To: Design
Subject: Kick-off, pool robot for the classroom kit

Robotics camps want a first water project. We need a small tethered surface boat with electric propeller drive, which students build by hand from our kit, drive around a swimming pool and take apart again. It doesn't dive. Plan for 10,000 kits a year.

**Fits**
- Our 8.0 mm building grid: members 7.8 mm thick, round holes 4.9 mm with counterbores 6.2 x 0.8 mm, studs 4.8 x 1.7 mm, cross axles 4.8 mm with 1.8 mm ribs.
- Our hand controller, which stays ashore: 9 V from six AA cells, 2 A fuse, two reversing switches.
- Our 3 m extension leads with 2 x 2 stud stacking plugs, rated 2 A.

**Targets**
- At most 280 mm long, 250 mm wide and 135 mm high without leads, and 280 g.
- At least 0.15 m/s ahead, also astern, and able to turn on the spot.
- The drives are reused in dry models. Each must hold 0.035 N·m at its output, and two at work draw about 5.4 W.
- Afloat, heel and trim stay under 6 degrees. Pushed under, the boat displaces at least 1.5 times its weight.
- A 5 N tug on the tethers, forward and up, breaks nothing.
- A fouled propeller must not burn out a motor or lead.
- The driver must tell bow from stern by eye at 3 m.
- At least five free round holes a side at the bow, for students' own tools.
- Students need no tools for assembly. A teacher can dry or renew a motor with one hand tool.

It works in chlorinated fresh water up to 30 °C, in camp sessions, and is rinsed afterwards.

We have our own moulding hall, toolroom, print shop, electronics bench and packing line. Suppliers cover pressed, turned and cast metal, rubber, foam, wood, cable, motors and fasteners.

The designer's answer:

**What the water asks**

The boat is slow and light, so the water loads are small. I estimate 0.18 N of thrust from both propellers for about 0.2 m/s, at roughly 0.001 N·m per shaft. The harder cases are a blocked propeller, a 5 N tug on the tethers, and 0.035 N·m from each drive in dry models.

For steering I weigh one propeller with a rudder against two propellers. A rudder needs an actuator of its own and does little at rest. The controller already has two reversing switches, so two propellers give ahead, astern and a turn on the spot. They sit 64 mm apart on the grid. At 58 mm span their tips pass with 6 mm between them.

**A frame that comes apart**

A moulded hull would float well, but it would be useless for the next model. I build an open frame of grid pieces instead. On each side a two-hole corner block and a nine-hole rail lie in line, and a 16-stud brick laps the rail on two pins. The brick has seven free holes ahead of the bow axle. A 15-hole beam crosses the stern.

Each motor is pinned sideways to its side of the frame by three pins over 16 mm. A push on the propeller along the shaft, or up or down, therefore loads the pins mainly in shear.

The bow wheels need an axle at least 164 mm long across their outer bushes. I use two equal cross axles, pushed in from either side and joined by a sleeve. In grid lengths they would stand out beyond the bushes and could snag, by 30 mm at 111.8 mm and still by 6 mm at 87.8 mm. So each is 81.6 mm long and ends flush with its bush: 2 x 81.6 + 1 for the sleeve's stop = 164 mm. They also tie the two sides together. A tug on the tethers lands here. At worst the whole 5 N pulls close beside the sleeve, 36 mm from one cross block and 52 mm from the other, which makes 5 x 36 x 52 / 88 = 106 N·mm. On the cross section's 7.0 mm³ that is about 15 MPa, which is easy for acetal, as it yields near 60 MPa.

**Lift where the weight is**

The motors are heavy and hang at the stern. Hollow moulded floats would fill if cracked, so the main float is half a closed-cell PE pool noodle, 60 mm across. It rests on the stern beam, on a 62.4 mm middle wheel and on a bushed peg, and rises about 16.6 degrees toward the bow. Its deep end is thus over the motors. A rubber band round both rails holds it down with an estimated 6 N at most, from four strands at about 1.5 N each.

The two 94 mm bow tyres seal on their rims and trap air. A 52 mm hollow ball near the bow is yellow, so it marks the front, and it lies mostly above water as a reserve. Float and ball hold about 140 + 74 = 214 cm³. With the plastic, the rubber and the air in the tyres I expect about twice the boat's 240 g.

**Drives that are allowed to flood**

I could seal the motors. A rubbing seal may ask more torque than the water does, and once it leaks it keeps the water in. I let them flood and make them drain. Water leaves through the nose's pin holes and a notch in the rear cap.

The can motor is a bought size 130: 8,100 rpm, 0.007 N·m and 0.85 A at stall on 9 V. Directly on the propeller it would bog down near 1,000 rpm, close to stall, because torque grows with speed squared. For the dry models it gives about 0.002 N·m at 0.3 A. One planetary stage of 4.5 would make that 0.009 N·m, which is too little. Two stages give 20.25, so 400 rpm free and, after losses, about 0.11 N·m at stall. At 0.035 N·m the shaft turns at 400 x (1 - 0.035 / 0.11) = 273 rpm.

Both stages share one 42-tooth ring of module 0.4, with 12-tooth suns and three 15-tooth planets each. At stall each output planet's pin carries 0.11 / (3 x 0.0054) = 6.8 N. On a 2 mm pin, about 1.55 mm from its root, that is 13 to 14 MPa. Ring, pinion and carriers are acetal. The planets are PBT-GF30, which is stiff and takes up little water. Its glass may wear the acetal, so the pair needs a wear test in grease and pool water.

The output carrier runs in a plain bore 7.8 mm long with 0.1 mm of play. Afloat it slides at 0.16 m/s under a tiny load, so it needs no bush there. The wheel load of the dry models isn't given, so wear under it has still to be tested. Astern its shoulder takes the thrust. Ahead, 0.09 N passes into the greased gear faces.

**A blocked propeller and the leads**

Two stalled motors draw at most 1.7 A, so the controller's 2 A fuse won't save them. Each motor carries a small lacquered FR4 board with a resettable fuse that holds 0.3 A and trips at 0.6 A. I estimate 0.65 to 0.74 A at stall through the tether. A 100 nF capacitor sits across the brushes.

Each lead's moulded strain relief bears inside the motor cap. The leads run forward, are tied to the bow axle with elastic cord and end in stacking plugs, so a tug goes into the axle and not into the solder joints.

**Ten thousand kits**

A kit holds ten friction pins and twelve planets, so 100,000 and 120,000 a year. Injection moulding suits the rigid plastic pieces. ABS serves where pieces must hold size or be cemented. Acetal serves where they spring, slide or bend. Beams have 0.6 degrees of draft both ways from their middle. Cross holes clear the axle by 0.04 mm and grip only on four short crush ribs, so an axle should slide to a push of 20 to 30 N. Tyres are compression moulded in EPDM.

**Building and opening it**

At the factory the carriers and planets drop into the open ring, and the gear case is cemented shut. The can slides in from the rear with its board and lead, and two stainless screws hold the cap.

Students pin each side together round its motor and hang the bands on. They join the sides with the sleeve and middle axle, then add stern beam, propellers and wheels. The leads are tied, then peg, ball and float go on, and the tethers are plugged in.

To renew a motor, the teacher first takes off its bands, unties its lead and unpins the drive; on the near side the middle wheel stands right in front of the cap. One screwdriver then opens the cap, and the pinion comes out through the bulkhead with the can.

**Check against the brief**

- Size: met. Shaft ends to brick ends 252 mm (limit 280), axle ends 164 mm (250), tyre to ball top 120 mm (135).
- Mass: met by estimate, 240 g of the 280 g allowed; to be weighed.
- Grid, controller and plugs: met. Members are 7.8 mm thick, holes 4.9 mm with 6.2 x 0.8 mm counterbores, studs 4.8 x 1.7 mm, and axles 4.8 mm with 1.8 mm ribs, all as in the kit. Even stalled, the motors draw 1.7 A of the controller's 2 A, and 0.85 A of each plug's 2 A.
- Speed: to be tested. I expect about 0.2 m/s ahead; astern is not estimated.
- Turning on the spot: to be tested; the drives reverse separately.
- 0.035 N·m at about 5.4 W: to be tested. At 0.3 A per motor it is 5.4 W; the motor's no-load current isn't given, so the working current must be measured.
- Heel and trim: to be tested. I expect 4.7 degrees of heel to the far side and trim within 2 degrees.
- Displacement of 1.5 times the weight: to be tested, about 2 expected.
- 5 N tug: to be tested. The axle carries it at 15 MPa, but the cord's grip on the leads needs a pull test. The plugs hang free and part under a hard tug; the boat then drifts, afloat.
- Fouled propeller: missed. The fuse trips only 0.05 A below the lowest expected stall current on good cells. On spent cells a stall draws only about 0.52 A, so the trip then depends on heat from the can's tag. The fuse also has no margin over the working current, so long dry runs at full torque may trip it. A fuse that trips at twice its hold can't fit between 0.3 and 0.52 A. Before release, an electronic cut-out set between those currents, which works in both directions and lets the motor start, must replace it on each board and stop a blocked motor on both fresh and spent cells. Its circuit, the time it allows for a start, and its fit in the 2.5 mm between board and cap have still to be worked out.
- Bow seen at 3 m: to be tested, with the yellow ball as the mark.
- Free bow holes: met, seven a side, reached from inboard, as the tyres cover most of them outside.
- Assembly without tools: met, with the float supplied cut and the ball cemented in its cradle; all that is left to students is pushed, snapped, stretched or tied.
- Taking apart by hand: to be tested. Friction pins should let go at about 20 N each, head pins at about 50 N.
- Motor drying and renewal with one tool: met, once the drive is unpinned. Two screws free the cap and the can, which also opens the gear case to the air. For renewal the spare can must come with pinion, board and lead fitted.
- Pool water and camp sessions: to be tested. Flooded brushes and bearings will wear sooner than dry ones, which is why the can is replaceable.

One more weak spot remains. The rails ride about 22 mm under water, which costs speed. If the boat misses 0.15 m/s either way, it needs propellers with broader blades, for which the drives have torque to spare. The cut-out isn't in the model yet: it still has the resettable fuses.

design.py (build123d, millimetres) builds the pieces and their assembly, and ends with product, the parts list, where each made piece names the folder of its shop programs. Its other words: bodies: what moves as one, the first standing still; joins: how the copies of a body hold; joints: a tree, each at 0 in the pose drawn; couples: gears, screws, belts and cables; cables: drawn only; order: each copy with the way it comes from, and how far; show: about six seconds of the product at work; in_place: wound, tied or threaded where it sits; yearly: how many are made in a year; spec: the ratings, loads, sizes and flows of such a product; drives: what moves each axis; balances: it walks, flies, swims or balances; tolerances: datums, sizes and fits that matter, by piece. Part 1 of 2:

FILE: design.py
"""Tethered pool robot of kit beams: two geared propellers astern, two free wheels at the bow, a foam float on top."""
import math

from build123d import *


PITCH = 8
PLAY = 0.2  # between neighbours on the grid, and in running fits
BEAM = PITCH - PLAY
BEAM_WALL, BEAM_WEB = 1, 2
HOLE_D = 4.9
CBORE_D, CBORE_DEPTH = 6.2, 0.8
AXLE_D, AXLE_RIB, AXLE_CHAMFER = 4.8, 1.8, 0.7
CROSS_PLAY, CROSS_LAND = 0.04, 2.8  # a cross hole is this much wider than its axle, this far each way from its middle
CRUSH, CRUSH_RIB_W, CRUSH_RIB_L = 0.08, 0.4, 2  # only its four short crush ribs grip, so an axle slides to a push of 20 to 30 N
LEAD_IN = 0.3
DRAFT = 0.6
SLOPE = math.tan(math.radians(DRAFT))
STUD_D, STUD_BORE, STUD_H, STUD_GRIP = 4.8, 3, 1.7, 0.04

# Pins
PIN_D, PIN_BORE, PIN_RIDGE_D, PIN_RIDGE_R = 4.8, 3.2, 4.98, 0.4
PIN_COLLAR_D, PIN_COLLAR_L = 6, 1.4
EASY_BARB, FIRM_BARB = (0.35, 45), (0.35, 65)  # height, and return ramp from the pin's axis; they let go to pulls of about 20 and 50 N
BARB_LAND = 0.1
BARB_ROOM = PIN_D / 2 + EASY_BARB[0] + PLAY / 2  # round a pin's axis, so that its barbs spring right out, whichever way it is turned
PIN_SLOT_W, PIN_SLOT_L, PIN_RIDGE_AT = 1.4, 6.3, 0.8
PIN_HEAD_H = 1.4
HALF_BEAM = PITCH / 2 - PLAY
HALF_PIN_L = PITCH - PLAY / 2

# The kit's beams and connectors, hole by hole: o pin hole, + cross hole; V and X are the same turned upright
RAIL_HOLES = "o" * 9
STERN_HOLES = "oV" * 7 + "o"
CORNER_HOLES = "Vo"
BLOCK_HOLES = "Xo+"
BRICK_HOLES = "o" * 15
BRICK_L = (len(BRICK_HOLES) + 1) * PITCH - PLAY
BRICK_H, BRICK_HOLE_H = 9.6, 5.8
BRICK_WALL, BRICK_TUBE_D, BRICK_POST_D = 1.5, 6.8, 3.2
BUSH_D, BUSH_L = 7.2, 3.9
SLEEVE_D, SLEEVE_L, SLEEVE_STOP = 7.4, 15.8, 1

# Bow wheels
TYRE_D, TYRE_W = 94, 18
RIM_D, RIM_W, RIM_FLANGE = 75, 15, 1.4
RIM_SEAT_D, RIM_WELL_D, RIM_WALL = 70, 66, 1.8
TYRE_WALL, BEAD_W = 2.2, 2.6
BEAD_GRIP = 0.5  # a tyre's beads are stretched this far onto their seats, and keep its air in
SIPES, SIPE_W, SIPE_DEPTH, SIPE_AT, SIPE_SLANT = 12, 1.2, 0.7, 0.7, 50  # grooves on each shoulder, at this share of the tread's arc
HUB_D, HUB_L = 8.2, 14
HUB_DISC_D, HUB_DISC_T, HUB_RING_L, HUB_HOLES = 24.6, 2, 5.6, 6
SPOKE_PAIRS, SPOKE_W, SPOKE_DEPTH, SPOKE_SPLAY = 9, 1.6, 3.4, 6

# Middle wheel
MID_TYRE_D, MID_TYRE_W, MID_SHOULDER = 62.4, 20, 3
MID_RIM_D, MID_RIM_W = 45, 18
MID_SEAT_D, MID_WELL_D = 41, 39
MID_WEB, MID_RIBS, MID_RIB_DEPTH, MID_WINDOW_D, MID_HOLE_R = 1.6, 6, 6, 6, 12

# Propellers
PROP_SPAN, PROP_HUB_D, SHAFT_NUB = 58, 7.4, 2  # the shaft's end stands out of the hub
BLADE = [(2.5, 4.6, 2.8, 44), (7, 6, 2.4, 40), (14, 8, 1.9, 34), (21, 8.6, 1.5, 29), (26, 7.4, 1.4, 26), (28, 5.4, 1.3, 25), (PROP_SPAN / 2, 2.6, 1.3, 25)]  # radius, chord, thickness, pitch angle

MOTOR_D, MOTOR_L, MOTOR_SEAM = 3 * PITCH - PLAY, 51, 16
MOTOR_WALL, MOTOR_NOSE, RING_PLAY = 1.3, BEAM, 0.07
NECK_W, NECK_H = 13.4, 12.1
NOSE_POCKETS = [(4.4, 7.7, (45, 135, 225, 315)), (2, 10.3, (66, 114))]  # diameter, radius, angles
BASE_L, BASE_W, BASE_WALL, BASE_LIP, BASE_ROOF = 3 * PITCH - PLAY, 2 * PITCH - PLAY, 1.5, 1.2, 1.3
BASE_TUBE_D = math.hypot(PITCH, PITCH) - STUD_D + STUD_GRIP
BASE_HOLE_AT = BASE_L - BEAM / 2  # the pin hole under the stern beam
MOUNT_HOLES_AT, MOUNT_H = [BASE_HOLE_AT + k * PITCH for k in (1, 2, 3)], 1.5 * PITCH  # three pin holes in each side
MOUNT_AT, MOUNT_POCKET = MOUNT_HOLES_AT[0] - BEAM / 2, 5.6
CAP_T, CAP_LIP, CAP_LIP_T, CAP_LIP_ARC, CAP_STOP_L, CAP_STOP_T = 1.4, 1.4, 1.1, 250, 5, 1.2
CAP_AT = MOTOR_L - CAP_T
DRAIN_W, DRAIN_H = 6, 4.4
SCREW_D, SCREW_L, SCREW_HEAD_D, SCREW_HEAD_H = 1.7, 6, 3.2, 1.4
SCREW_X, SCREW_Y, SCREW_HOLE_D, PILOT_D, PILOT_DEPTH = 10, 7.3, 2, 1.35, 5.4
BOSS_FOOT, BOSS_L = 4, 6.6
CORE_D = 1.8  # one core of a lead

# Two greased planetary stages in one ring: (1 + 42 / 12) squared = 20.25 to 1
MODULE, PRESSURE_ANGLE, BACKLASH = 0.4, 20, 0.08
SUN_TEETH, PLANET_TEETH, RING_TEETH, PLANETS = 12, 15, 42, 3
STAGE_RATIO = 1 + RING_TEETH / SUN_TEETH
ORBIT_R = MODULE * (SUN_TEETH + PLANET_TEETH) / 2
GEAR_W, GEAR_PIN_D, GEAR_FLOAT = 3, 2, 0.1
TOOTH_LEAD, TOOTH_END_TIP, TOOTH_END_THINNER = 0.4, 0.2, 0.3  # the teeth's ends are pointed, so that they find their gaps
CARRIER_D, OUTPUT_D, OUTPUT_PLATE, FIRST_PLATE, SOCKET_DEPTH = 14.6, 7.6, 1.6, 1.2, 7.8
OUTPUT_PLAY = 0.1  # all along, as journal and bore have the same draft; the bore takes the propeller's tilt before the teeth do
OUTPUT_AT = MOTOR_NOSE + GEAR_FLOAT
SECOND_STAGE_AT = OUTPUT_AT + OUTPUT_PLATE + GEAR_FLOAT
FIRST_CARRIER_AT = SECOND_STAGE_AT + GEAR_W + 2 * GEAR_FLOAT
FIRST_STAGE_AT = FIRST_CARRIER_AT + FIRST_PLATE + GEAR_FLOAT
PINION_AT = FIRST_STAGE_AT + 2 * GEAR_FLOAT  # pressed to a stop that gauges from the shaft's end
BULKHEAD_AT, BULKHEAD_T = FIRST_STAGE_AT + GEAR_W + 2 * GEAR_FLOAT, 2.3

# Can motor, size 130, and the board on its tags
CAN_D, CAN_FLATS, CAN_L, CAN_CAP = 20.1, 15.1, 25, 5
CAN_BOSS_D, CAN_BOSS_H = 6.15, 1.7
CAN_SHAFT_D, CAN_SHAFT_L = 2, 9.4
KNURL_D, KNURL_RIBS, PINION_BORE = 2.07, 12, 1.98
PINION_BORE_BAND = 0.045  # either way, so that the knurl bites in every pinion
TAG_X, TAG_W, TAG_T, TAG_L = 6.6, 1.8, 0.4, 3.6
CAN_PLAY, CAN_END_PLAY = 0.1, 0.3
CAN_AT = BULKHEAD_AT + BULKHEAD_T
CAN_RIB_X, CAN_RIB_W = 2.5, 1.4
BOARD_L, BOARD_W, BOARD_T, BOARD_CORNER = 18, 14, 0.8, 3
BOARD_AT = CAN_AT + CAN_L + CAN_BOSS_H  # it lies on the can's rear boss
TAG_HOLE_D, WIRE_HOLE_D, WIRE_PITCH, WIRE_Y = 2.1, 0.9, 3.2, 5  # the lead's joints stand beside the boss, and are clipped to 0.7
GROMMET_W, GROMMET_SQUEEZE, GROMMET_FLANGE_W, GROMMET_FLANGE_T = 3.4, 0.1, 5.4, 0.9

# Float: half a pool noodle of closed-cell PE foam; lengths run along it from the stern beam's aft edge
FLOAT_D = 60
FLOAT_BORE = 18
FLOAT_AFT = [(-1, -32), (-3, -22), (-7, -12), (-15, -2), (-16, 10), (-11, 32)]  # the stern end's line, in plan
FLOAT_FORE, FLOAT_MITRE, FLOAT_EDGE = 104, 6, 5
WAIST_AT, WAIST_DEPTH, WAIST_L = 55, 3.5, 44  # the waist that the band draws into the foam
FLOAT_SINK = 0.8  # the band presses it this far onto what it lies on

# Ball and its cradle
BALL_D = 52
BALL_WALL, BALL_LIP, BALL_LIP_T, BALL_SKIRT = 1.2, 1.2, 0.95, 1
CRADLE_D, CRADLE_RIM_AT, CRADLE_TILT = 50, 15, 16  # its brim lies this far under the ball's middle, and rises toward the bow
CRADLE_WALL, CRADLE_HUB_L, CRADLE_RELIEF_D = 1.3, 6, 2.5  # the relief takes the ball's gate mark

# Bands and plugs
BAND_W, BAND_T = 1.4, 0.8  # a band of 1.6 x 1.1, as stretched
BAND_SLANT, BAND_LEAVES = -24, 22  # degrees; the float band leaves the float this far above its flat side
TIE_D = 1.8
PLUG_W, PLUG_H, PLUG_EDGE, PLUG_NOSE = 15.8, 5, 1.5, 4

# Where things sit: x = 0 at the bow axle, y = 0 amidships
AXLE_Z = TYRE_D / 2
RAIL_Y = 6 * PITCH
BRICK_Y = RAIL_Y + PITCH
WHEEL_Y = BRICK_Y + BEAM / 2 + BUSH_L + PLAY + HUB_L / 2
STERN_X, STERN_Z = -16 * PITCH, AXLE_Z + PITCH
CORNER_X = STERN_X + PITCH / 2
RAIL_X = STERN_X + (len(CORNER_HOLES) + (len(RAIL_HOLES) - 1) / 2) * PITCH
LONG_PIN_X = -7 * PITCH
MID_X, MID_Y = -8 * PITCH, -20
MOTOR_X, MOTOR_Y, MOTOR_Z = STERN_X - BASE_HOLE_AT, 4 * PITCH, AXLE_Z - MOUNT_H
# The friction pins of one side: three from the motor into corner block and rail, one in the rail's lap, and one that keeps the bow axle from turning
PINS_AT = [*[(MOTOR_X + at, RAIL_Y - PITCH / 2) for at in MOUNT_HOLES_AT], (LONG_PIN_X + PITCH, RAIL_Y + PITCH / 2), (-PITCH, RAIL_Y + PITCH / 2)]
BOW_AXLE_L = WHEEL_Y + HUB_L / 2 + PLAY + BUSH_L - SLEEVE_STOP / 2  # ends flush with the wheel's outer bush, so that nothing snags
MID_AXLE_L, SHAFT_L, POST_L = (n * PITCH - PLAY for n in (13, 6, 3))
SHAFT_X = MOTOR_X + SOCKET_DEPTH - SHAFT_L / 2
PROP_X = SHAFT_X - SHAFT_L / 2 + SHAFT_NUB + BEAM / 2
BALL_X, BALL_Y = -2 * PITCH, 4 * PITCH
POST_TOP = AXLE_Z - BEAM / 2 + POST_L  # the ball's cradle stands on a post, in a cross block on the bow axle
BALL_Z = POST_TOP + CRADLE_WALL + BALL_D / 2
MOTOR_BAND_X, SLANT_BAND_X = STERN_X + 7, STERN_X + 21.5
NEAR_LEAD_Y, FAR_LEAD_Y = -25, -4  # where the leads cross the bow axle
PLUG_AT, PLUG_YAW, PLUG_ROLL = {"near": (96, -12, 84), "far": (84, 16, 83)}, {"near": -24, "far": -5}, -50

# The float lies on the stern beam, the middle tyre and, on the far side, a bush on a peg that is stuck into it
FLOAT_X, FLOAT_Z = STERN_X - BEAM / 2, STERN_Z + BEAM / 2 - FLOAT_SINK / 2
FLOAT_PITCH = math.degrees(math.atan2(AXLE_Z - FLOAT_Z, MID_X - FLOAT_X) + math.asin((MID_TYRE_D / 2 - FLOAT_SINK) / math.hypot(MID_X - FLOAT_X, AXLE_Z - FLOAT_Z)))
FLOAT_PLACE = Location((FLOAT_X, 0, FLOAT_Z), (0, -FLOAT_PITCH, 0))
BALL_IN_FLOAT = (FLOAT_PLACE.inverse() * Pos(BALL_X, BALL_Y, BALL_Z)).position
PEG_X, PEG_Y, PEG_DEPTH = MID_X - 2 * PITCH, 2 * PITCH, 12
PEG_SEAT_Z = FLOAT_Z + (PEG_X - FLOAT_X) * math.tan(math.radians(FLOAT_PITCH))
PEG_PLACE = Pos(PEG_X, PEG_Y, PEG_SEAT_Z + PEG_DEPTH - SHAFT_L / 2)

UP = (Align.CENTER, Align.CENTER, Align.MIN)
DOWN = (Align.CENTER, Align.CENTER, Align.MAX)
SIDES = (-1, 1)  # near, far


def polar(r, degrees):
    return r * math.cos(math.radians(degrees)), r * math.sin(math.radians(degrees))


def cross(less=0.0):
    """Section of the kit's cross axle."""
    with BuildSketch() as section:
        Rectangle(2 * AXLE_D, AXLE_RIB - less)
        Rectangle(AXLE_RIB - less, 2 * AXLE_D)
        Circle((AXLE_D - less) / 2, mode=Mode.INTERSECT)
    return section.sketch


def ribbed_cross():
    """Section of the kit's cross hole where it grips, with a crush rib at the end of each arm."""
    with BuildSketch() as section:
        add(cross(-CROSS_PLAY))
        with PolarLocations(0, 2, angular_range=180):
            Rectangle(2 * AXLE_D, CRUSH_RIB_W, mode=Mode.SUBTRACT)
        add(cross(-CROSS_PLAY) & Circle((AXLE_D - CRUSH) / 2, mode=Mode.PRIVATE))
    return section.sketch


def pin_hole(length, inner=True):
    """What the kit's pin hole takes out of a piece, along z about the origin; without the inner counterbore it opens into a hollow."""
    step, end = length / 2 - CBORE_DEPTH, length / 2 + CBORE_DEPTH
    with BuildPart() as hole:
        with BuildSketch(Plane.XZ):
            Polygon((0, 0), (HOLE_D / 2, 0), (HOLE_D / 2 + step * SLOPE, step), (CBORE_D / 2 - CBORE_DEPTH * SLOPE, step), (CBORE_D / 2 + CBORE_DEPTH * SLOPE, end), (0, end), align=None)
            if inner:
                mirror(about=Plane.XZ)
            else:
                Rectangle(HOLE_D / 2, length / 2, align=(Align.MIN, Align.MAX))
        revolve(axis=Axis.Z)
    return hole.part


def cross_hole(length):
    """What the kit's cross hole takes out of a piece: ribs in the middle of a straight land, then draft and a lead-in at each end."""
    land = min(CROSS_LAND, length / 2)
    with BuildPart() as hole:
        extrude(ribbed_cross(), CRUSH_RIB_L / 2)
        extrude(Plane.XY.offset(land) * cross(-CROSS_PLAY), CRUSH_RIB_L / 2 - land)
        if length / 2 > land:
            mouth = Plane.XY.offset(length / 2) * cross(-CROSS_PLAY - 3 * SLOPE * (length / 2 - land))
            loft([Plane.XY.offset(land) * cross(-CROSS_PLAY), mouth], ruled=True)
        with Locations((0, 0, length / 2 - 2 * LEAD_IN)):
            Cone(AXLE_D / 2 - 1.2, AXLE_D / 2 + 0.6, 3 * LEAD_IN, align=UP)
        mirror(about=Plane.XY)
    return hole.part


def cross_socket(depth, land=2 * CROSS_LAND):
    """What a blind cross hole takes out of a piece, from its mouth at z = 0 up: a lead-in, draft, and a straight land with the ribs at its floor."""
    drafted = depth - land
    with BuildPart() as socket:
        extrude(ribbed_cross(), depth)
        extrude(cross(-CROSS_PLAY), depth - CRUSH_RIB_L - AXLE_CHAMFER)
        if drafted > 2 * LEAD_IN:
            loft([cross(-CROSS_PLAY - 3 * SLOPE * drafted), Plane.XY.offset(drafted) * cross(-CROSS_PLAY)], ruled=True)
        Cone(AXLE_D / 2 + 0.2, AXLE_D / 2 - 1.2, 2 * LEAD_IN, align=UP)
    return socket.part


def hub(d, length):
    """A round boss along z about the origin, drafted both ways from its middle."""
    with BuildPart() as boss:
        Cone(d / 2, d / 2 - SLOPE * length / 2, length / 2, align=UP)
        mirror(about=Plane.XY)
    return boss.part


def hole_places(holes, kinds):
    return [(k - (len(holes) - 1) / 2) * PITCH for k, kind in enumerate(holes) if kind in kinds]


def web_pocket(depth=(BEAM - BEAM_WEB) / 2):
    """What is cored out of one face of a beam between two pin holes: a waisted pocket under a recess."""
    wide, sleeve = BEAM - 2 * BEAM_WALL, HOLE_D / 2 + BEAM_WALL
    with BuildPart() as pocket:
        with BuildSketch(Plane.XY.offset(BEAM / 2)):
            Rectangle(PITCH, wide - 0.3)
        extrude(amount=-depth, taper=2 * DRAFT)
        with GridLocations(PITCH, 0, 2, 1):
            Cone(sleeve + BEAM * SLOPE, sleeve - BEAM * SLOPE, BEAM, mode=Mode.SUBTRACT)
        with BuildSketch(Plane.YZ):
            with Locations((0, BEAM / 2 - CBORE_DEPTH)):
                Trapezoid(wide - 0.1, 2 * CBORE_DEPTH, 93, align=(Align.CENTER, Align.MIN))
        extrude(amount=PITCH / 2, both=True)
    return pocket.part


def beam(holes):
    """A studless beam along x; its plain holes run along z, the upright ones along y."""
    with BuildPart() as part:
        with BuildSketch() as outline:
            Rectangle(len(holes) * PITCH - PLAY, BEAM)
            for end, kind in ((0, holes[0]), (-1, holes[-1])):
                fillet(outline.vertices().group_by(Axis.X)[end], 1 if kind in "VX" else BEAM / 2 - 0.2)
        extrude(amount=BEAM / 2, taper=DRAFT)
        mirror(about=Plane.XY)
        plain = hole_places(holes, "o")
        for x in plain:
            if x + PITCH in plain:
                with Locations(*[Location((x + PITCH / 2, 0, 0), (turn, 0, 0)) for turn in (0, 180)]):
                    add(web_pocket(), mode=Mode.SUBTRACT)
        for kind, hole, turn in (("o", pin_hole, 0), ("+", cross_hole, 0), ("V", pin_hole, 90), ("X", cross_hole, 90)):
            for x in hole_places(holes, kind):
                add(Location((x, 0, 0), (turn, 0, 0)) * hole(BEAM), mode=Mode.SUBTRACT)
    return part.part


def make_side_rail():
    return beam(RAIL_HOLES)


def make_stern_beam():
    return beam(STERN_HOLES)


def make_corner_block():
    return beam(CORNER_HOLES)


def make_cross_block():
    return beam(BLOCK_HOLES)


def make_bow_brick():
    holes = hole_places(BRICK_HOLES, "o")
    with BuildPart() as room:
        with BuildSketch():
            Rectangle(BRICK_L - 2 * BRICK_WALL, BEAM - 2 * BRICK_WALL)
        extrude(amount=BRICK_H - BRICK_WALL, taper=DRAFT)
        with BuildSketch(Plane.XZ):
            with Locations(*[(x, BRICK_HOLE_H) for x in holes]):
                Circle(BRICK_TUBE_D / 2)
                Trapezoid(BRICK_TUBE_D + 0.1, BRICK_H / 2, 90 + DRAFT, align=(Align.CENTER, Align.MIN))
        extrude(amount=BEAM, both=True, mode=Mode.SUBTRACT)
        with Locations(*[(x, 0, PLAY) for x in holes]):
            Cone(BRICK_POST_D / 2, BRICK_POST_D / 2 + 0.05, BRICK_HOLE_H, align=UP, mode=Mode.SUBTRACT)
    with BuildPart() as brick:
        with BuildSketch():
            Rectangle(BRICK_L, BEAM)
        extrude(amount=BRICK_H, taper=DRAFT)
        add(room.part, mode=Mode.SUBTRACT)
        with Locations((0, 0, BRICK_H)), GridLocations(PITCH, 0, len(BRICK_HOLES) + 1, 1):
            Cylinder(STUD_D / 2, STUD_H, align=UP)
            Cylinder(STUD_BORE / 2, STUD_H, align=UP, mode=Mode.SUBTRACT)
        with Locations(*[Location((x, 0, BRICK_HOLE_H), (90, 0, 0)) for x in holes]):
            add(pin_hole(BEAM), mode=Mode.SUBTRACT)
    return brick.part


def barb(floor, end, height, ramp):
    """Two crescents that catch a counterbore's floor; they pass the hole when the pin's halves close."""
    r, run = PIN_D / 2, 1 / math.tan(math.radians(ramp))
    crest = floor + (height - 0.05) * run
    with BuildPart() as disc:
        with BuildSketch(Plane.XZ):
            Polygon((0, crest - 2 * height * run), (r - 2 * height, crest - 2 * height * run), (r, crest), (r, crest + BARB_LAND), (r - height - 0.05, end), (0, end), align=None)
        revolve(axis=Axis.Z)
    with BuildPart() as crescents:
        with GridLocations(2 * height, 0, 2, 1):
            add(disc.part)
    return crescents.part


def pin_end(length, catch):
    """A hollow, ridged shank along z, split and barbed at its end."""
    with BuildPart() as shank:
        Cylinder(PIN_D / 2, length, align=UP)
        add(barb(length - CBORE_DEPTH, length, *catch))
        with Locations((0, 0, PIN_RIDGE_AT)), PolarLocations(PIN_RIDGE_D / 2 - PIN_RIDGE_R, 4, 45):
            Cylinder(PIN_RIDGE_R, length - PIN_RIDGE_AT - CBORE_DEPTH / 2, align=UP)
        Cone(PIN_BORE / 2 - length * SLOPE, PIN_BORE / 2, length, align=UP, mode=Mode.SUBTRACT)
        with Locations((0, 0, length)):
            Box(PIN_SLOT_W, 2 * PIN_D, PIN_SLOT_L, align=DOWN, mode=Mode.SUBTRACT)
    return shank.part


def collar_pin(length):
    """A pin with a collar at z = 0; it goes through one beam above the collar, and is this long below."""
    with BuildPart() as pin:
        Cylinder(PIN_COLLAR_D / 2, PIN_COLLAR_L)
        Cylinder(PIN_D / 2 - 0.4, PIN_COLLAR_L, mode=Mode.SUBTRACT)
        add(pin_end(HALF_PIN_L, EASY_BARB))
        with Locations(Rot(180, 0, 0)):
            add(pin_end(length, EASY_BARB))
    return pin.part


def make_friction_pin():
    return collar_pin(HALF_PIN_L)


def make_long_pin():
    return collar_pin(HALF_PIN_L + PITCH)


def headed_pin(length):
    """A pin under a flat square head that bears at z = 0. Its slot lies fore and aft, where its halves are stiff."""
    with BuildPart() as pin:
        with BuildSketch():
            Polygon((-BEAM / 2, 0), (-BEAM / 2 + 0.05, -BEAM / 2), (BEAM / 2 - 0.05, -BEAM / 2), (BEAM / 2, 0), (BEAM / 2 - 0.05, BEAM / 2), (-BEAM / 2 + 0.05, BEAM / 2), align=None)
        extrude(amount=-PIN_HEAD_H)
        add(pin_end(length, FIRM_BARB))
    return pin.part


def make_head_pin():
    return headed_pin(PITCH + HALF_BEAM)


def make_long_head_pin():
    return headed_pin(PITCH + BEAM)


def axle(length):
    with BuildPart() as part:
        extrude(cross(), length / 2, both=True)
        with BuildSketch(Plane.XZ) as blank:
            Rectangle(AXLE_D / 2 + 0.1, length, align=(Align.MIN, Align.CENTER))
            chamfer(blank.vertices().group_by(Axis.X)[-1], AXLE_CHAMFER)
        revolve(axis=Axis.Z, mode=Mode.INTERSECT)
    return part.part


def make_bow_axle():
    return axle(BOW_AXLE_L)


def make_middle_axle():
    return axle(MID_AXLE_L)


def make_propeller_shaft():
    return axle(SHAFT_L)


def make_ball_post():
    return axle(POST_L)


def make_half_bush():
    with BuildPart() as bush:
        Cylinder(BUSH_D / 2, BUSH_L)
        fillet(bush.edges().filter_by(GeomType.CIRCLE), LEAD_IN)
        add(cross_hole(BUSH_L), mode=Mode.SUBTRACT)
    return bush.part


def make_axle_sleeve():
    with BuildPart() as sleeve:
        add(hub(SLEEVE_D, SLEEVE_L))
        with Locations(Rot(0, 0, 0), Rot(180, 0, 0)), Locations((0, 0, -SLEEVE_L / 2)):
            add(cross_socket((SLEEVE_L - SLEEVE_STOP) / 2, CROSS_LAND), mode=Mode.SUBTRACT)
    return sleeve.part


def barrel(d, width, seat_d, well_d):
    """Half the section of a rim: flange, bead seat and well outside, a ridge inside."""
    seat, inside = width / 2 - RIM_FLANGE, seat_d / 2 - RIM_WALL
    with BuildSketch() as section:
        Polygon((well_d / 2 - RIM_WALL, 0), (well_d / 2, 0), (seat_d / 2, seat - BEAD_W - 0.6), (seat_d / 2, seat), (d / 2, seat + 0.2), (d / 2, width / 2 - LEAD_IN), (d / 2 - LEAD_IN, width / 2),
                (inside + 0.6, width / 2), (inside, width / 2 - 0.6), (inside - 0.1, seat - BEAD_W), align=None)
        mirror(about=Plane.XZ)
    return section.sketch


def make_bow_rim():
    with BuildPart() as rim:
        revolve(Plane.XZ * barrel(RIM_D, RIM_W, RIM_SEAT_D, RIM_WELL_D), Axis.Z)
        with BuildSketch() as spokes:
            for k in range(SPOKE_PAIRS):
                for side in SIDES:
                    root, tip = polar(HUB_DISC_D / 2 - 0.4, k * 360 / SPOKE_PAIRS + side * 8), polar(RIM_WELL_D / 2 - 0.8, k * 360 / SPOKE_PAIRS + side * (SPOKE_SPLAY + 2))
                    with Locations(Location((Vector(root) + Vector(tip)) / 2, math.degrees(math.atan2(tip[1] - root[1], tip[0] - root[0])))):
                        Rectangle(math.dist(root, tip), SPOKE_W)
        extrude(amount=SPOKE_DEPTH / 2, both=True)
        with BuildSketch():
            Circle(HUB_DISC_D / 2)
            with PolarLocations(PITCH, HUB_HOLES, 30):
                Circle(HOLE_D / 2, mode=Mode.SUBTRACT)
        extrude(amount=HUB_DISC_T / 2, both=True)
        with BuildSketch():
            Circle(HUB_DISC_D / 2)
            Circle(HUB_DISC_D / 2 - RIM_FLANGE, mode=Mode.SUBTRACT)
        extrude(amount=HUB_RING_L / 2, both=True)
        add(hub(HUB_D, HUB_L))
        with Locations(Rot(0, 0, 0), Rot(180, 0, 0)):
            Cone((AXLE_D + PLAY) / 2, (AXLE_D + PLAY + HUB_L * SLOPE) / 2, HUB_L / 2, align=UP, mode=Mode.SUBTRACT)
        chamfer([e for e in rim.edges().filter_by(GeomType.CIRCLE) if e.radius < AXLE_D / 2 + PLAY and abs(e.center().Z) > HUB_RING_L / 2], LEAD_IN)
    return rim.part


def make_bow_tyre():
    """A hollow round-crowned tyre; the air that it traps lifts the bow."""
    crown, seat, flange, bead = TYRE_D / 2, RIM_SEAT_D / 2 - BEAD_GRIP, RIM_D / 2, RIM_W / 2 - RIM_FLANGE
    belly, lip, toe = flange + 2.6, (flange + 0.1, RIM_W / 2 + 0.3), (flange + 0.3, bead - BEAD_W + 0.4)
    with BuildPart() as tyre:
        with BuildSketch(Plane.XZ):
            with BuildLine():
                tread = TangentArc((crown, 0), (crown - TYRE_WALL, TYRE_W / 3), tangent=(0, 1))
                shoulder = TangentArc(tread @ 1, (belly, TYRE_W / 2 - 0.1), tangent=tread % 1)
                TangentArc(shoulder @ 1, lip, tangent=shoulder % 1)
                roof = TangentArc((crown - TYRE_WALL, 0), (crown - 4, TYRE_W / 3 - 1.3), tangent=(0, 1))
                cheek = TangentArc(roof @ 1, (belly, TYRE_W / 2 - TYRE_WALL - 0.2), tangent=roof % 1)
                Polyline(cheek @ 1, toe, (seat, toe[1]), (seat, bead), (lip[0], bead + 0.2), lip)
                Line(tread @ 0, roof @ 0)
            make_face()
            mirror(about=Plane.XZ)
        revolve(axis=Axis.Z)
        at, along = tread @ SIPE_AT, tread % SIPE_AT
        for side in SIDES:
            skin = Plane((at.X, 0, side * at.Y), x_dir=(0, 1, 0), z_dir=(along.Y, 0, -side * along.X))
            with PolarLocations(0, SIPES, side * 90 / SIPES), Locations(skin.offset(-SIPE_DEPTH).location * Rot(0, 0, side * SIPE_SLANT)):
                Box(TYRE_W, SIPE_W, TYRE_WALL, align=UP, mode=Mode.SUBTRACT)
    return tyre.part


def make_middle_rim():
    with BuildPart() as rim:
        revolve(Plane.XZ * barrel(MID_RIM_D, MID_RIM_W, MID_SEAT_D, MID_WELL_D), Axis.Z)
        with BuildSketch():
            Circle(MID_WELL_D / 2 - 1)
            with PolarLocations(MID_HOLE_R, MID_RIBS, 180 / MID_RIBS):
                Circle(MID_WINDOW_D / 2, mode=Mode.SUBTRACT)
        extrude(amount=MID_WEB / 2, both=True)
        with PolarLocations(0, MID_RIBS):
            Box(MID_WELL_D / 2 - 0.5, 1.2, MID_RIB_DEPTH, align=(Align.MIN, Align.CENTER, Align.CENTER))
        add(hub(HUB_D, BEAM))
        add(cross_hole(BEAM), mode=Mode.SUBTRACT)
    return rim.part


def make_middle_tyre():
    crown, seat, flange, bead = MID_TYRE_D / 2, MID_SEAT_D / 2 - BEAD_GRIP, MID_RIM_D / 2 + 0.1, MID_RIM_W / 2 - RIM_FLANGE
    side = MID_TYRE_W / 2
    with BuildPart() as tyre:
        with BuildSketch(Plane.XZ) as section:
            Polygon((crown, 0), (crown, side), (flange + 1, side), (flange, side - 1), (flange, bead + 0.2), (seat, bead), (seat, bead - TYRE_WALL), (flange + 0.6, bead - TYRE_WALL),
                    (flange + 2.6, side - TYRE_WALL), (crown - TYRE_WALL - 1, side - TYRE_WALL), (crown - TYRE_WALL, side - TYRE_WALL - 1), (crown - TYRE_WALL, 0), align=None)
            fillet(section.vertices().group_by(Axis.X)[-1].sort_by(Axis.Y)[-1], MID_SHOULDER)
            mirror(about=Plane.XZ)
        revolve(axis=Axis.Z)
    return tyre.part


def blade_edge(chord, angle):
    """Half the chord, as it lies across (y) and along (z) the shaft."""
    return polar(chord / 2, angle)


def make_propeller():
    """Two twisted blades along x on a cross-bored hub. Both propellers are of one hand."""
    with BuildPart() as blade:
        for r, chord, thick, angle in BLADE:
            y, z = blade_edge(chord, angle)
            with BuildSketch(Plane.YZ.offset(r)):
                with BuildLine():
                    back = ThreePointArc((-y, 0.45 - z), (0, thick / 2 + 0.1), (y, z + 0.45))
                    face = ThreePointArc((y, z - 0.45), (0, -thick / 2 - 0.1), (-y, -z - 0.45))
                    Line(back @ 1, face @ 0)
                    Line(face @ 1, back @ 0)
                make_face()
        loft(ruled=True)
    with BuildPart() as propeller:
        add(hub(PROP_HUB_D, BEAM))
        with PolarLocations(0, 2):
            add(blade.part)
        add(cross_hole(BEAM), mode=Mode.SUBTRACT)
    return propeller.part


def shell_outline(inset=0.0):
    """Section of the gear motor: round, with a flat neck on top for the base."""
    with BuildSketch() as outline:
        Circle(MOTOR_D / 2 - inset)
        Rectangle(NECK_W - 2 * inset, NECK_H - inset, align=(Align.CENTER, Align.MIN))
        fillet(outline.vertices().group_by(Axis.Y)[-2], 1)
        fillet(outline.vertices().group_by(Axis.Y)[-1], 1.2 - inset / 2)
    return outline.sketch


def shell_body(inset, to):
    """The motor's section, drafted from the seam of its shells to a place on its axis."""
    seam = Plane.XY.offset(MOTOR_SEAM)
    with BuildPart() as body:
        with BuildSketch(seam):
            add(shell_outline(inset))
        extrude(amount=abs(to - MOTOR_SEAM), taper=DRAFT)
        if to < MOTOR_SEAM:
            mirror(about=seam, mode=Mode.REPLACE)
    return body.part


def make_motor_front_shell():
    """Its nose is one beam thick, with four of the kit's pin holes, through which the gears drain."""
    bore = (OUTPUT_D + OUTPUT_PLAY) / 2
    with BuildPart() as way_out:
        add(shell_body(MOTOR_WALL, MOTOR_NOSE - CBORE_DEPTH))
        Cylinder(MOTOR_D, MOTOR_NOSE - CBORE_DEPTH, align=UP)
    with BuildPart() as holes:
        with Locations((0, 0, MOTOR_NOSE / 2)), PolarLocations(PITCH, 4):
            add(pin_hole(MOTOR_NOSE))
        add(way_out.part, mode=Mode.INTERSECT)
    with BuildPart() as shell:
        add(shell_body(0, 0))
        fillet(shell.faces().sort_by(Axis.Z)[0].edges(), LEAD_IN)
        add(shell_body(MOTOR_WALL, MOTOR_NOSE), mode=Mode.SUBTRACT)
        add(holes.part, mode=Mode.SUBTRACT)
        Cone(bore, bore + MOTOR_NOSE * SLOPE, MOTOR_NOSE, align=UP, mode=Mode.SUBTRACT)
        with Locations((0, 0, MOTOR_NOSE)):
            Cone(bore, bore + LEAD_IN, LEAD_IN, align=DOWN, mode=Mode.SUBTRACT)
        for d, r, angles in NOSE_POCKETS:
            with Locations(*[(*polar(r, angle), MOTOR_NOSE) for angle in angles]):
                Cone(d / 2 - 0.1, d / 2, MOTOR_NOSE - MOTOR_WALL, align=DOWN, mode=Mode.SUBTRACT)
    return shell.part


CAN_ROOM_R = (CAN_D + CAN_PLAY) / 2 + (CAP_AT - CAN_AT) * SLOPE  # at the rear shell's mouth


def can_room():
    """The inside of the rear shell: the can's seat, with two ribs under it and two ledges over it, and above it a channel where the side pins' barbs catch."""
    deep, flat, step = CAP_AT - CAN_AT, (CAN_FLATS + CAN_PLAY) / 2, MOUNT_HOLES_AT[0] - BARB_ROOM
    roof, groove, neck = MOUNT_H + HOLE_D / 2 + PLAY / 2, MOUNT_H + BARB_ROOM, NECK_H - MOTOR_WALL
    with BuildPart() as channel:
        with BuildSketch(Plane.YZ):
            Polygon((0, CAN_AT), (neck - (step - CAN_AT) * SLOPE, CAN_AT), (neck, step), (groove, step), (groove + (CAP_AT - step) * SLOPE, CAP_AT), (0, CAP_AT), align=None)
        extrude(amount=MOTOR_D, both=True)
        with BuildSketch(Plane.XY.offset(step)):  # the roof keeps its full wall between the two grooves for the barbs
            with Locations((0, roof)):
                Rectangle(MOTOR_D - 2 * PITCH, BEAM, align=(Align.CENTER, Align.MIN))
        extrude(amount=CAP_AT - step, taper=DRAFT, mode=Mode.SUBTRACT)
        with BuildSketch(Plane.XY.offset(CAN_AT)):
            Rectangle(MOTOR_D - 2 * (BEAM - CBORE_DEPTH), 2 * MOTOR_D)
        extrude(amount=deep, taper=-DRAFT, mode=Mode.INTERSECT)
    with BuildPart() as room:
        with Locations((0, 0, CAN_AT)):
            Cone((CAN_D + CAN_PLAY) / 2, CAN_ROOM_R, deep, align=UP)
        with BuildSketch(Plane.YZ):
            Polygon((flat, CAN_AT), (MOTOR_D, CAN_AT), (MOTOR_D, CAP_AT), (flat + deep * SLOPE, CAP_AT), align=None)
        extrude(amount=MOTOR_D, both=True, mode=Mode.SUBTRACT)
        add(channel.part)
        with BuildSketch(Plane.XZ.offset(flat)):
            with Locations(*[(side * CAN_RIB_X, CAN_AT) for side in SIDES]):
                Trapezoid(CAN_RIB_W, CAN_L - CAN_CAP, 90 - DRAFT, align=(Align.CENTER, Align.MIN))
        extrude(amount=MOTOR_D, mode=Mode.SUBTRACT)
    return room.part


def make_motor_rear_shell():
    """Open at the rear for the can, which its bulkhead centres. Each shoulder is a beam of three pin holes, with a screw boss under its end."""
    top, under, boss = MOUNT_H + BEAM / 2, MOUNT_H - BEAM / 2, CAP_AT - BOSS_L
    with BuildPart() as shell:
        with Locations((0, 0, MOTOR_SEAM)):
            Cone(MOTOR_D / 2 - (CAP_AT - MOTOR_SEAM) * SLOPE, MOTOR_D / 2, CAP_AT - MOTOR_SEAM, align=UP)
        with BuildSketch(Plane.XY.offset(MOUNT_AT)):
            RectangleRounded(NECK_W, NECK_H, 1.2, align=(Align.CENTER, Align.MIN))
        extrude(amount=MOTOR_SEAM - MOUNT_AT, taper=DRAFT)
        with BuildSketch(Plane.YZ):
            Polygon((under, MOUNT_AT), (top - (CAP_AT - MOUNT_AT) * SLOPE, MOUNT_AT), (top, CAP_AT), (BOSS_FOOT, CAP_AT), (BOSS_FOOT + BOSS_L * SLOPE, boss), (under - (boss - MOUNT_AT) * SLOPE, boss), align=None)
        extrude(amount=MOTOR_D / 2, both=True)
        add(shell_body(MOTOR_WALL, BULKHEAD_AT), mode=Mode.SUBTRACT)
        add(can_room(), mode=Mode.SUBTRACT)
        Cylinder((CAN_BOSS_D + CAN_PLAY) / 2, CAN_AT, align=UP, mode=Mode.SUBTRACT)
        with Locations((0, 0, CAN_AT)):
            Cone(CAN_BOSS_D / 2, CAN_BOSS_D / 2 + 0.5, 0.5, align=DOWN, mode=Mode.SUBTRACT)
        for side in SIDES:
            shoulder = lambda at: Plane((side * PITCH, MOUNT_H, at), x_dir=(0, 0, 1), z_dir=(side, 0, 0))
            with Locations(*[shoulder(at) for at in MOUNT_HOLES_AT]):
                add(pin_hole(BEAM, inner=False), mode=Mode.SUBTRACT)
            with Locations(*[shoulder(at + PITCH / 2) for at in MOUNT_HOLES_AT[:-1]]):
                add(web_pocket(MOUNT_POCKET), mode=Mode.SUBTRACT)
            with Locations((side * SCREW_X, SCREW_Y, CAP_AT)):
                Cylinder(PILOT_D / 2, PILOT_DEPTH, align=DOWN, mode=Mode.SUBTRACT)
                Cone(PILOT_D / 2, SCREW_HOLE_D / 2, 0.5, align=DOWN, mode=Mode.SUBTRACT)
    return shell.part


def make_motor_cap():
    """Bears on the rear shell at z = 0, and its stop keeps board and can in. The lead slips edgewise through the slit; the notch is the drain."""
    lip = CAN_ROOM_R - CAN_PLAY
    with BuildPart() as cap:
        with BuildSketch() as outline:
            Circle(MOTOR_D / 2)
            Rectangle(MOTOR_D, MOUNT_H + BEAM / 2, align=(Align.CENTER, Align.MIN))
            fillet(outline.vertices().group_by(Axis.Y)[-1], 1)
        extrude(amount=CAP_T)
        fillet(cap.faces().sort_by(Axis.Z)[-1].edges(), LEAD_IN)
        with BuildSketch(Plane.XZ.rotated((0, 0, 270 - CAP_LIP_ARC / 2))) as section:
            with Locations((lip, 0)):
                Rectangle(CAP_LIP_T, CAP_LIP, align=Align.MAX)
            chamfer(section.vertices().group_by(Axis.X)[-1].sort_by(Axis.Y)[0], LEAD_IN)
        revolve(axis=Axis.Z, revolution_arc=CAP_LIP_ARC)
        Box(CAP_STOP_L, CAP_STOP_T, CAP_AT - BOARD_AT - BOARD_T - CAN_END_PLAY, align=DOWN)
        with BuildSketch():
            with Locations((0, WIRE_Y)):
                SlotCenterToCenter(WIRE_PITCH, GROMMET_W - GROMMET_SQUEEZE)
                Rectangle(CORE_D + PLAY, MOTOR_D, align=(Align.CENTER, Align.MIN))
            with Locations((0, -MOTOR_D / 2)):
                RectangleRounded(DRAIN_W, 2 * DRAIN_H, 1)
            with Locations(*[(side * SCREW_X, SCREW_Y) for side in SIDES]):
                Circle(SCREW_HOLE_D / 2)
        extrude(amount=CAP_T + CAP_LIP, both=True, mode=Mode.SUBTRACT)
    return cap.part


def make_cap_screw():
    with BuildPart() as screw:
        with BuildSketch(Plane.XZ) as section:
            Polygon((0, -SCREW_L), (0.15, -SCREW_L), (SCREW_D / 2, 0.8 * SCREW_D - SCREW_L), (SCREW_D / 2, 0), (SCREW_HEAD_D / 2, 0), (SCREW_HEAD_D / 2, SCREW_HEAD_H), (0, SCREW_HEAD_H), align=None)
            fillet(section.vertices().group_by(Axis.X)[-1].sort_by(Axis.Y)[-1], SCREW_HEAD_H / 2)
        revolve(axis=Axis.Z)
        with Locations((0, 0, SCREW_HEAD_H)), PolarLocations(0, 2, angular_range=180):
            Box(SCREW_D, 0.4, 0.8, align=DOWN, mode=Mode.SUBTRACT)
    return screw.part


def make_motor_base():
    """The gear motor's foot, along x with its open face at z = 0: a pocket that takes 2 x 2 of the kit's studs, and a pin hole in the next row."""
    room = BASE_W - 2 * BASE_WALL
    with BuildPart() as base:
        with BuildSketch():
            RectangleRounded(BASE_L, BASE_W, 0.8, align=(Align.MIN, Align.CENTER))
        extrude(amount=HALF_BEAM + BASE_LIP, taper=DRAFT)
        with BuildSketch(Plane.XZ):  # the channel that straddles the shells' neck
            Polygon((0, HALF_BEAM + MOTOR_SEAM * SLOPE), (MOTOR_SEAM, HALF_BEAM), (BASE_L, HALF_BEAM), (BASE_L, BEAM), (0, BEAM), align=None)
        extrude(amount=(NECK_W + PLAY) / 2, both=True, mode=Mode.SUBTRACT)
        with BuildSketch():
            with Locations((BASE_W / 2, 0)):
                RectangleRounded(room, room, 0.6)
                Circle(BASE_TUBE_D / 2, mode=Mode.SUBTRACT)
                Circle(STUD_D / 2)
            with Locations(*[(BASE_HOLE_AT - 0.5, side * (room + CBORE_D + 2) / 4) for side in SIDES]):
                RectangleRounded(BEAM - 2 * BASE_ROOF + 1, (room - CBORE_D - 2) / 2, 0.6)
        extrude(amount=HALF_BEAM - BASE_ROOF, mode=Mode.SUBTRACT)
        with Locations((BASE_HOLE_AT, 0, HALF_BEAM / 2)):
            add(pin_hole(HALF_BEAM), mode=Mode.SUBTRACT)
    return base.part


def teeth(count, root, tip, thinner):
    """An involute gear with a tooth on +x; root and tip are in modules from the pitch circle."""
    r = MODULE * count / 2
    base, r_root, r_tip = r * math.cos(math.radians(PRESSURE_ANGLE)), r - root * MODULE, r + tip * MODULE
    involute = lambda at: math.degrees(math.tan(math.acos(base / at)) - math.acos(base / at))
    half = lambda at: 90 / count - math.degrees(thinner / 2 / r) + involute(r) - involute(max(at, base))
    foot = max(base, r_root)
    with BuildSketch() as gear:
        with BuildLine():
            for k in range(count):
                a = k * 360 / count
                for side in SIDES:
                    ThreePointArc(*[polar(at, a + side * half(at)) for at in (foot, (foot + r_tip) / 2, r_tip)])
                    if foot > r_root:
                        Line(polar(r_root, a + side * half(foot)), polar(foot, a + side * half(foot)))
                Line(polar(r_tip, a - half(r_tip)), polar(r_tip, a + half(r_tip)))
                Line(polar(r_root, a + half(foot)), polar(r_root, a + 360 / count - half(foot)))
        make_face()
    return gear.sketch


def spur(count, width, pointed=2):
    """A spur gear from z = 0 up, with its teeth pointed at the lower end or at both."""
    full, end = teeth(count, 1.25, 0.9, BACKLASH / 2), teeth(count, 1.25, TOOTH_END_TIP, TOOTH_END_THINNER)
    with BuildPart() as gear:
        extrude(Plane.XY.offset(TOOTH_LEAD) * full, width - pointed * TOOTH_LEAD, dir=(0, 0, 1))
        for face, start in ((0, TOOTH_LEAD), (width, width - TOOTH_LEAD))[:pointed]:
            loft([Plane.XY.offset(start) * full, Plane.XY.offset(face) * end], ruled=True)
    return gear.part


def make_ring_gear():
    """An open ring, keyed in the shells' neck; it is the spigot that lines up both shells. The planets enter at its chamfered end."""
    start, end = OUTPUT_AT + OUTPUT_PLATE, BULKHEAD_AT - GEAR_FLOAT
    with BuildPart() as ring:
        add(shell_body(MOTOR_WALL + RING_PLAY, MOTOR_NOSE))
        add(shell_body(MOTOR_WALL + RING_PLAY, end))
        extrude(Plane.XY.offset(start) * teeth(RING_TEETH, 0.7, 1.25, -BACKLASH / 2), end - start, dir=(0, 0, 1), mode=Mode.SUBTRACT)
        with Locations((0, 0, MOTOR_NOSE)):
            Cone(MODULE * (RING_TEETH / 2 + 2.5), MODULE * (RING_TEETH / 2 + 1.5), start - MOTOR_NOSE, align=UP, mode=Mode.SUBTRACT)
        with Locations((0, 0, end)):
            Cone(MODULE * (RING_TEETH / 2 - 1), MODULE * (RING_TEETH / 2 + 1.5), TOOTH_LEAD, align=DOWN, mode=Mode.SUBTRACT)
    return ring.part


def gear_bore(d):
    """A gear's bore, with a lead-in at each end."""
    with BuildPart() as bore:
        with BuildSketch(Plane.XZ):
            Polygon((0, 0), (d / 2 + 0.15, 0), (d / 2, LEAD_IN), (d / 2, GEAR_W - LEAD_IN), (d / 2 + 0.15, GEAR_W), (0, GEAR_W), align=None)
        revolve(axis=Axis.Z)
    return bore.part


def make_pinion():
    with BuildPart() as pinion:
        add(spur(SUN_TEETH, GEAR_W))
        add(gear_bore(PINION_BORE), mode=Mode.SUBTRACT)
    return pinion.part


def make_planet_gear():
    with BuildPart() as planet:
        add(spur(PLANET_TEETH, GEAR_W))
        add(gear_bore(GEAR_PIN_D + PLAY), mode=Mode.SUBTRACT)
    return planet.part


def carrier(plate):
    """A plate from z = 0 up, with the planets' pins on top."""
    with BuildPart() as part:
        Cylinder(CARRIER_D / 2, plate, align=UP)
        with Locations((0, 0, plate)), PolarLocations(ORBIT_R, PLANETS):
            Cylinder(GEAR_PIN_D / 2, GEAR_W, align=UP)
        chamfer(part.edges().group_by(Axis.Z)[-1], LEAD_IN)
    return part.part


def make_first_carrier():
    """Runs on the can motor's shaft, and is the sun of the second stage."""
    with BuildPart() as part:
        add(carrier(FIRST_PLATE))
        with Locations((0, 0, SECOND_STAGE_AT - FIRST_CARRIER_AT)):
            add(spur(SUN_TEETH, FIRST_CARRIER_AT - SECOND_STAGE_AT, pointed=1))
        Cylinder((CAN_SHAFT_D + PLAY) / 2, 3 * GEAR_W, mode=Mode.SUBTRACT)
        with Locations((0, 0, FIRST_PLATE)):
            Cone(CAN_SHAFT_D / 2, CAN_SHAFT_D / 2 + 0.5, 0.5, align=DOWN, mode=Mode.SUBTRACT)
    return part.part


def make_output_carrier():
    """Runs in the front shell's nose; its cross socket takes the propeller shaft."""
    with BuildPart() as part:
        add(carrier(OUTPUT_PLATE))
        Cone(OUTPUT_D / 2, OUTPUT_D / 2 + OUTPUT_AT * SLOPE, OUTPUT_AT, align=DOWN)
        chamfer(part.edges().group_by(Axis.Z)[0], LEAD_IN)
        with Locations((0, 0, -OUTPUT_AT)):
            add(cross_socket(SOCKET_DEPTH), mode=Mode.SUBTRACT)
    return part.part


def make_can_motor():
    with BuildPart() as motor:
        for less, length in ((0, CAN_L - CAN_CAP), (1, CAN_L)):
            with BuildSketch():
                Circle((CAN_D - less) / 2)
                Rectangle(CAN_D + 1, CAN_FLATS - less, mode=Mode.INTERSECT)
            extrude(amount=length)
        fillet(motor.faces().sort_by(Axis.Z)[0].edges(), 0.9)
        Cylinder(CAN_BOSS_D / 2, CAN_BOSS_H, align=DOWN)
        with Locations((0, 0, CAN_L)):
            Cylinder(CAN_BOSS_D / 2, CAN_BOSS_H, align=UP)
            with GridLocations(2 * TAG_X, 0, 2, 1):
                Box(TAG_T, TAG_W, TAG_L, align=UP)
        with Locations((0, 0, CAN_L)):
            Cylinder(CAN_SHAFT_D / 2 + 0.02, CAN_L + CAN_BOSS_H, align=DOWN, mode=Mode.SUBTRACT)
    return motor.part


def make_can_motor_shaft():
    """Straight-knurled where the pinion sits."""
    with BuildPart() as shaft:
        with Locations((0, 0, -CAN_SHAFT_L)):
            Cylinder(CAN_SHAFT_D / 2, CAN_SHAFT_L + CAN_L - 0.1, align=UP)
        chamfer(shaft.edges().group_by(Axis.Z)[0], 0.2)
        with Locations((0, 0, PINION_AT - CAN_AT)), PolarLocations(KNURL_D / 2 - 0.2, KNURL_RIBS):
            Cylinder(0.2, GEAR_W, align=UP)
    return shaft.part


def make_motor_board():
    """Carries the thermal fuse and the suppression capacitor; it is lacquered, with its joints, once the lead and the can are soldered on."""
    with BuildPart() as board:
        with BuildSketch() as outline:
            Rectangle(BOARD_L, BOARD_W)
            chamfer(outline.vertices(), BOARD_CORNER)
            with GridLocations(2 * TAG_X, 0, 2, 1):
                Circle(TAG_HOLE_D / 2, mode=Mode.SUBTRACT)
            with Locations((0, WIRE_Y)), GridLocations(WIRE_PITCH, 0, 2, 1):
                Circle(WIRE_HOLE_D / 2, mode=Mode.SUBTRACT)
        extrude(amount=BOARD_T)
    return board.part


def make_lead_grommet():
    """Comes moulded onto the lead; its flange bears inside the cap, at z = 0, and takes any pull."""
    with BuildPart() as grommet:
        for width, length in ((GROMMET_W, CAP_T), (GROMMET_FLANGE_W, -GROMMET_FLANGE_T)):
            with BuildSketch():
                SlotCenterToCenter(WIRE_PITCH, width)
            extrude(amount=length)
        chamfer(grommet.edges().group_by(Axis.Z)[-1], LEAD_IN)
        with GridLocations(WIRE_PITCH, 0, 2, 1):
            Cylinder(CORE_D / 2, 2 * CAP_T, mode=Mode.SUBTRACT)
    return grommet.part


def make_float():
    """Along x, flat side down, as its band pinches it; the peg pierces it, and its far fore corner is pared to clear the ball."""
    r, waist, far = FLOAT_D / 2, FLOAT_D / 2 - WAIST_DEPTH, FLOAT_D / 2
    with BuildPart() as part:
        with BuildSketch():
            with BuildLine():
                Polyline((WAIST_AT - WAIST_L / 2, r), (-far, r), (-far, FLOAT_BORE / 2), (FLOAT_FORE + far, FLOAT_BORE / 2), (FLOAT_FORE + far, r), (WAIST_AT + WAIST_L / 2, r))
                for side in SIDES:
                    TangentArc((WAIST_AT + side * WAIST_L / 2, r), (WAIST_AT + side * BAND_W, waist), tangent=(-side, 0))
                Line((WAIST_AT - BAND_W, waist), (WAIST_AT + BAND_W, waist))
            make_face()
        revolve(axis=Axis.X, revolution_arc=180)
        split(bisect_by=Plane((FLOAT_FORE, 0, 0), z_dir=(*polar(1, FLOAT_MITRE), 0)), keep=Keep.BOTTOM)
        with BuildSketch(Plane.XY.offset(-1)):
            with BuildLine():
                Spline(*FLOAT_AFT)
                Polyline(FLOAT_AFT[-1], (-2 * far, 2 * r), (-2 * far, -2 * r), FLOAT_AFT[0])
            make_face()
        extrude(amount=FLOAT_D, dir=(0, 0, 1), mode=Mode.SUBTRACT)
        fillet([e for e in part.edges() if e.length > FLOAT_D and abs(e.center().X - WAIST_AT) > WAIST_L and e.center().Z > waist], FLOAT_EDGE)
        with Locations(BALL_IN_FLOAT):
            Sphere(BALL_D / 2 - FLOAT_SINK / 2, mode=Mode.SUBTRACT)
        with Locations(FLOAT_PLACE.inverse() * PEG_PLACE):
            Cylinder((AXLE_D - FLOAT_SINK) / 2, SHAFT_L, mode=Mode.SUBTRACT)
    return part.part


def ball_half(lip):
    """A hemisphere over z = 0 with a stepped seam: the lip (1) of one half enters the recess (-1) of the other."""
    recess = BALL_D / 2 - BALL_SKIRT
    outer = recess - PLAY / 2
    inner = outer - BALL_LIP_T
    with BuildPart() as half:
        with BuildSketch(Plane.XZ):
            Circle(BALL_D / 2)
            Circle(BALL_D / 2 - BALL_WALL, mode=Mode.SUBTRACT)
            Rectangle(BALL_D, BALL_D, align=Align.MIN, mode=Mode.INTERSECT)
            if lip > 0:
                Polygon((inner, -BALL_LIP), (outer, -BALL_LIP), (outer, 0), (outer + 0.2, 0), (inner + 0.2, PITCH), (inner - 0.2, PITCH), align=None)
            else:
                Rectangle(recess, BALL_LIP + 0.1, align=Align.MIN, mode=Mode.SUBTRACT)
        revolve(axis=Axis.Z)
    return half.part


def make_ball_upper_half():
    return ball_half(-1)


def make_ball_lower_half():
    return ball_half(1)

CRADLE_BRIM = Plane(Location((0, 0, CRADLE_WALL + BALL_D / 2), (0, -CRADLE_TILT, 0))).offset(-CRADLE_RIM_AT)


def make_ball_cradle():
    """A brimmed dish on a cross socket, whose floor is at z = 0."""
    centre = Pos(0, 0, CRADLE_WALL + BALL_D / 2)
    with BuildPart() as cradle:
        with Locations(centre):
            Sphere(BALL_D / 2 + CRADLE_WALL)
        split(bisect_by=CRADLE_BRIM, keep=Keep.BOTTOM)
        with BuildSketch(CRADLE_BRIM):
            Circle(CRADLE_D / 2)
        extrude(amount=CRADLE_WALL, dir=(0, 0, -1))
        with Locations((0, 0, -CRADLE_HUB_L)):
            Cone(SLEEVE_D / 2, SLEEVE_D / 2 + 0.1, CRADLE_HUB_L + 1, align=UP)
            add(cross_socket(CRADLE_HUB_L), mode=Mode.SUBTRACT)
        with Locations(centre):
            Sphere(BALL_D / 2, mode=Mode.SUBTRACT)
        Cylinder(CRADLE_RELIEF_D / 2, 2 * CRADLE_WALL, align=UP, mode=Mode.SUBTRACT)
    return cradle.part


def make_float_band():
    """Two strands over the float's waist, and a loop round each rail; drawn square to the float, x across the craft."""
    r, (along, up) = FLOAT_D / 2 - WAIST_DEPTH, polar(1, FLOAT_PITCH)
    top, bottom = ((AXLE_Z + way * (BEAM / 2 + PLAY) - FLOAT_Z - WAIST_AT * up) / along for way in (1, -1))
    inner, outer, leaves = RAIL_Y - BEAM / 2, RAIL_Y + BEAM / 2, polar(r + BAND_T, BAND_LEAVES)
    with BuildSketch() as loop:
        Polygon(leaves, (inner, top), (inner, bottom), (outer, bottom), (outer, top), align=None)
        mirror(about=Plane.YZ)
    with BuildPart() as band:
        with BuildSketch():
            Circle(r + BAND_T)
            Circle(r - 0.05, mode=Mode.SUBTRACT)
            with Locations((0, leaves[1])):
                Rectangle(2 * FLOAT_D, FLOAT_D, align=(Align.CENTER, Align.MAX), mode=Mode.SUBTRACT)
        extrude(amount=BAND_W, both=True)
        with BuildSketch():
            offset(loop.sketch, BAND_T)
            add(loop.sketch, mode=Mode.SUBTRACT)
        extrude(amount=BAND_W / 2, both=True)
    return band.part


def motor_hug(width):
    """A band's section round a gear motor and its rail, as a tube along the motor; +x is outboard."""
    r, rail, top = MOTOR_D / 2 - 0.2, RAIL_Y - MOTOR_Y + BEAM / 2, NECK_H + HALF_BEAM
    with BuildSketch() as room:
        Circle(r)
        Polygon(polar(r, 180), polar(r, -35), (rail, top - BEAM), (rail, top), (-r, top), align=None)
    with BuildPart() as tube:
        with BuildSketch():
            offset(room.sketch, BAND_T)
            add(room.sketch, mode=Mode.SUBTRACT)
        extrude(amount=width / 2, both=True)
    return tube.part


def make_motor_band():
    return motor_hug(BAND_W)


def make_slant_band():
    with BuildPart() as band:
        add(motor_hug(MOTOR_L))
        with Locations(Location(((RAIL_Y - MOTOR_Y - PITCH) / 2, 0, 0), (0, BAND_SLANT, 0))):
            Box(MOTOR_L, MOTOR_L, BAND_W, mode=Mode.INTERSECT)
    return band.part


TIE_TURNS = [((0, NEAR_LEAD_Y, 0.9), (90, 40, 0), 5.6, 4), ((0, FAR_LEAD_Y, 0.9), (90, -35, 0), 6.4, 5.3), ((0, -15, 0.4), (90, 0, 0), 3.8, 3.8),
             ((-2, -19.5, 5), (8, 0, 65), 7, 3), ((0, -10.5, 5.6), (-10, 0, 100), 6.5, 3.2), ((8, -15, 5.6), (0, -14, -12), 9, 5), ((-7, -13, 6), (0, 16, -20), 7.5, 3.2),
             ((17, -17, -1.5), (0, -3, 0), 14.2, 12.5)]


def make_tie_band():
    """Knotted round both leads and the bow axle, with its spare length standing out in loops."""
    with BuildPart() as band:
        for centre, tilt, long, short in TIE_TURNS:
            with BuildLine(Plane(Location(centre, tilt))) as turn:
                EllipticalCenterArc((0, 0), long, short, start_angle=0, arc_size=360)
            with BuildSketch(Plane(turn.line @ 0, z_dir=turn.line % 0)):
                Circle(TIE_D / 2)
            sweep(path=turn.line)
    return band.part


def make_stacking_plug():
    """The kit's 2 x 2 stud power plug, moulded on its cable, which leaves toward -x."""
    with BuildPart() as plug:
        with BuildSketch():
            RectangleRounded(PLUG_W, PLUG_W, PLUG_EDGE)
            with Locations((-PLUG_W / 2, 0)):
                Trapezoid(PLUG_W - 2 * PLUG_EDGE, PLUG_NOSE, 50, rotation=90, align=(Align.CENTER, Align.MIN))
        extrude(amount=PLUG_H)
        with GridLocations(PITCH, PITCH, 2, 2):
            Cylinder((STUD_D - STUD_GRIP) / 2, STUD_H + 0.1, align=UP, mode=Mode.SUBTRACT)
            with Locations((0, 0, PLUG_H)):
                Cylinder(STUD_D / 2, STUD_H, align=UP)
    return plug.part


def across(x, y, z=AXLE_Z):
    """A piece's z axis laid across the craft."""
    return Location((x, y, z), (90, 0, 0))


def on_stern_beam(y):
    """A piece's z axis pointing down into the stern beam."""
    return Location((STERN_X, y, STERN_Z + BEAM / 2), (180, 0, 90))


def in_motor(side, along=0.0):
    """A place on a gear motor's axis: z points forward, y up."""
    return Plane((MOTOR_X + along, side * MOTOR_Y, MOTOR_Z), x_dir=(0, 1, 0), z_dir=(1, 0, 0)).location


def planet_place(side, along, k):
    return in_motor(side, along) * Pos(*polar(ORBIT_R, k * 360 / PLANETS))


def band_place(side, x):
    return Location((x, side * MOTOR_Y, MOTOR_Z), (0, 0, side * 90)) * Rot(90, 0, 0)


def plug_place(name, layer):
    return Location(PLUG_AT[name], (0, 0, PLUG_YAW[name])) * Rot(PLUG_ROLL, 0, 0) * Pos(0, 0, layer * PLUG_H)


if __name__ == "__main__":
    rail, brick, pin, head_pin, bush = make_side_rail(), make_bow_brick(), make_friction_pin(), make_head_pin(), make_half_bush()
    bow_axle, rim, tyre, shaft, propeller = make_bow_axle(), make_bow_rim(), make_bow_tyre(), make_propeller_shaft(), make_propeller()
    front_shell, rear_shell, base, ring = make_motor_front_shell(), make_motor_rear_shell(), make_motor_base(), make_ring_gear()
    output, first, planet, pinion = make_output_carrier(), make_first_carrier(), make_planet_gear(), make_pinion()
    can, can_shaft, board, plug = make_can_motor(), make_can_motor_shaft(), make_motor_board(), make_stacking_plug()
    motor_band, slant_band, grommet, cap, screw = make_motor_band(), make_slant_band(), make_lead_grommet(), make_motor_cap(), make_cap_screw()
    corner, block, long_pin, long_head_pin = make_corner_block(), make_cross_block(), make_long_pin(), make_long_head_pin()
    assembly = Compound(children=[
        *[across(RAIL_X, side * RAIL_Y) * rail for side in SIDES],  # Side rail
        *[Location((0, side * BRICK_Y, AXLE_Z + BRICK_HOLE_H), (180, 0, 0)) * brick for side in SIDES],  # Bow brick
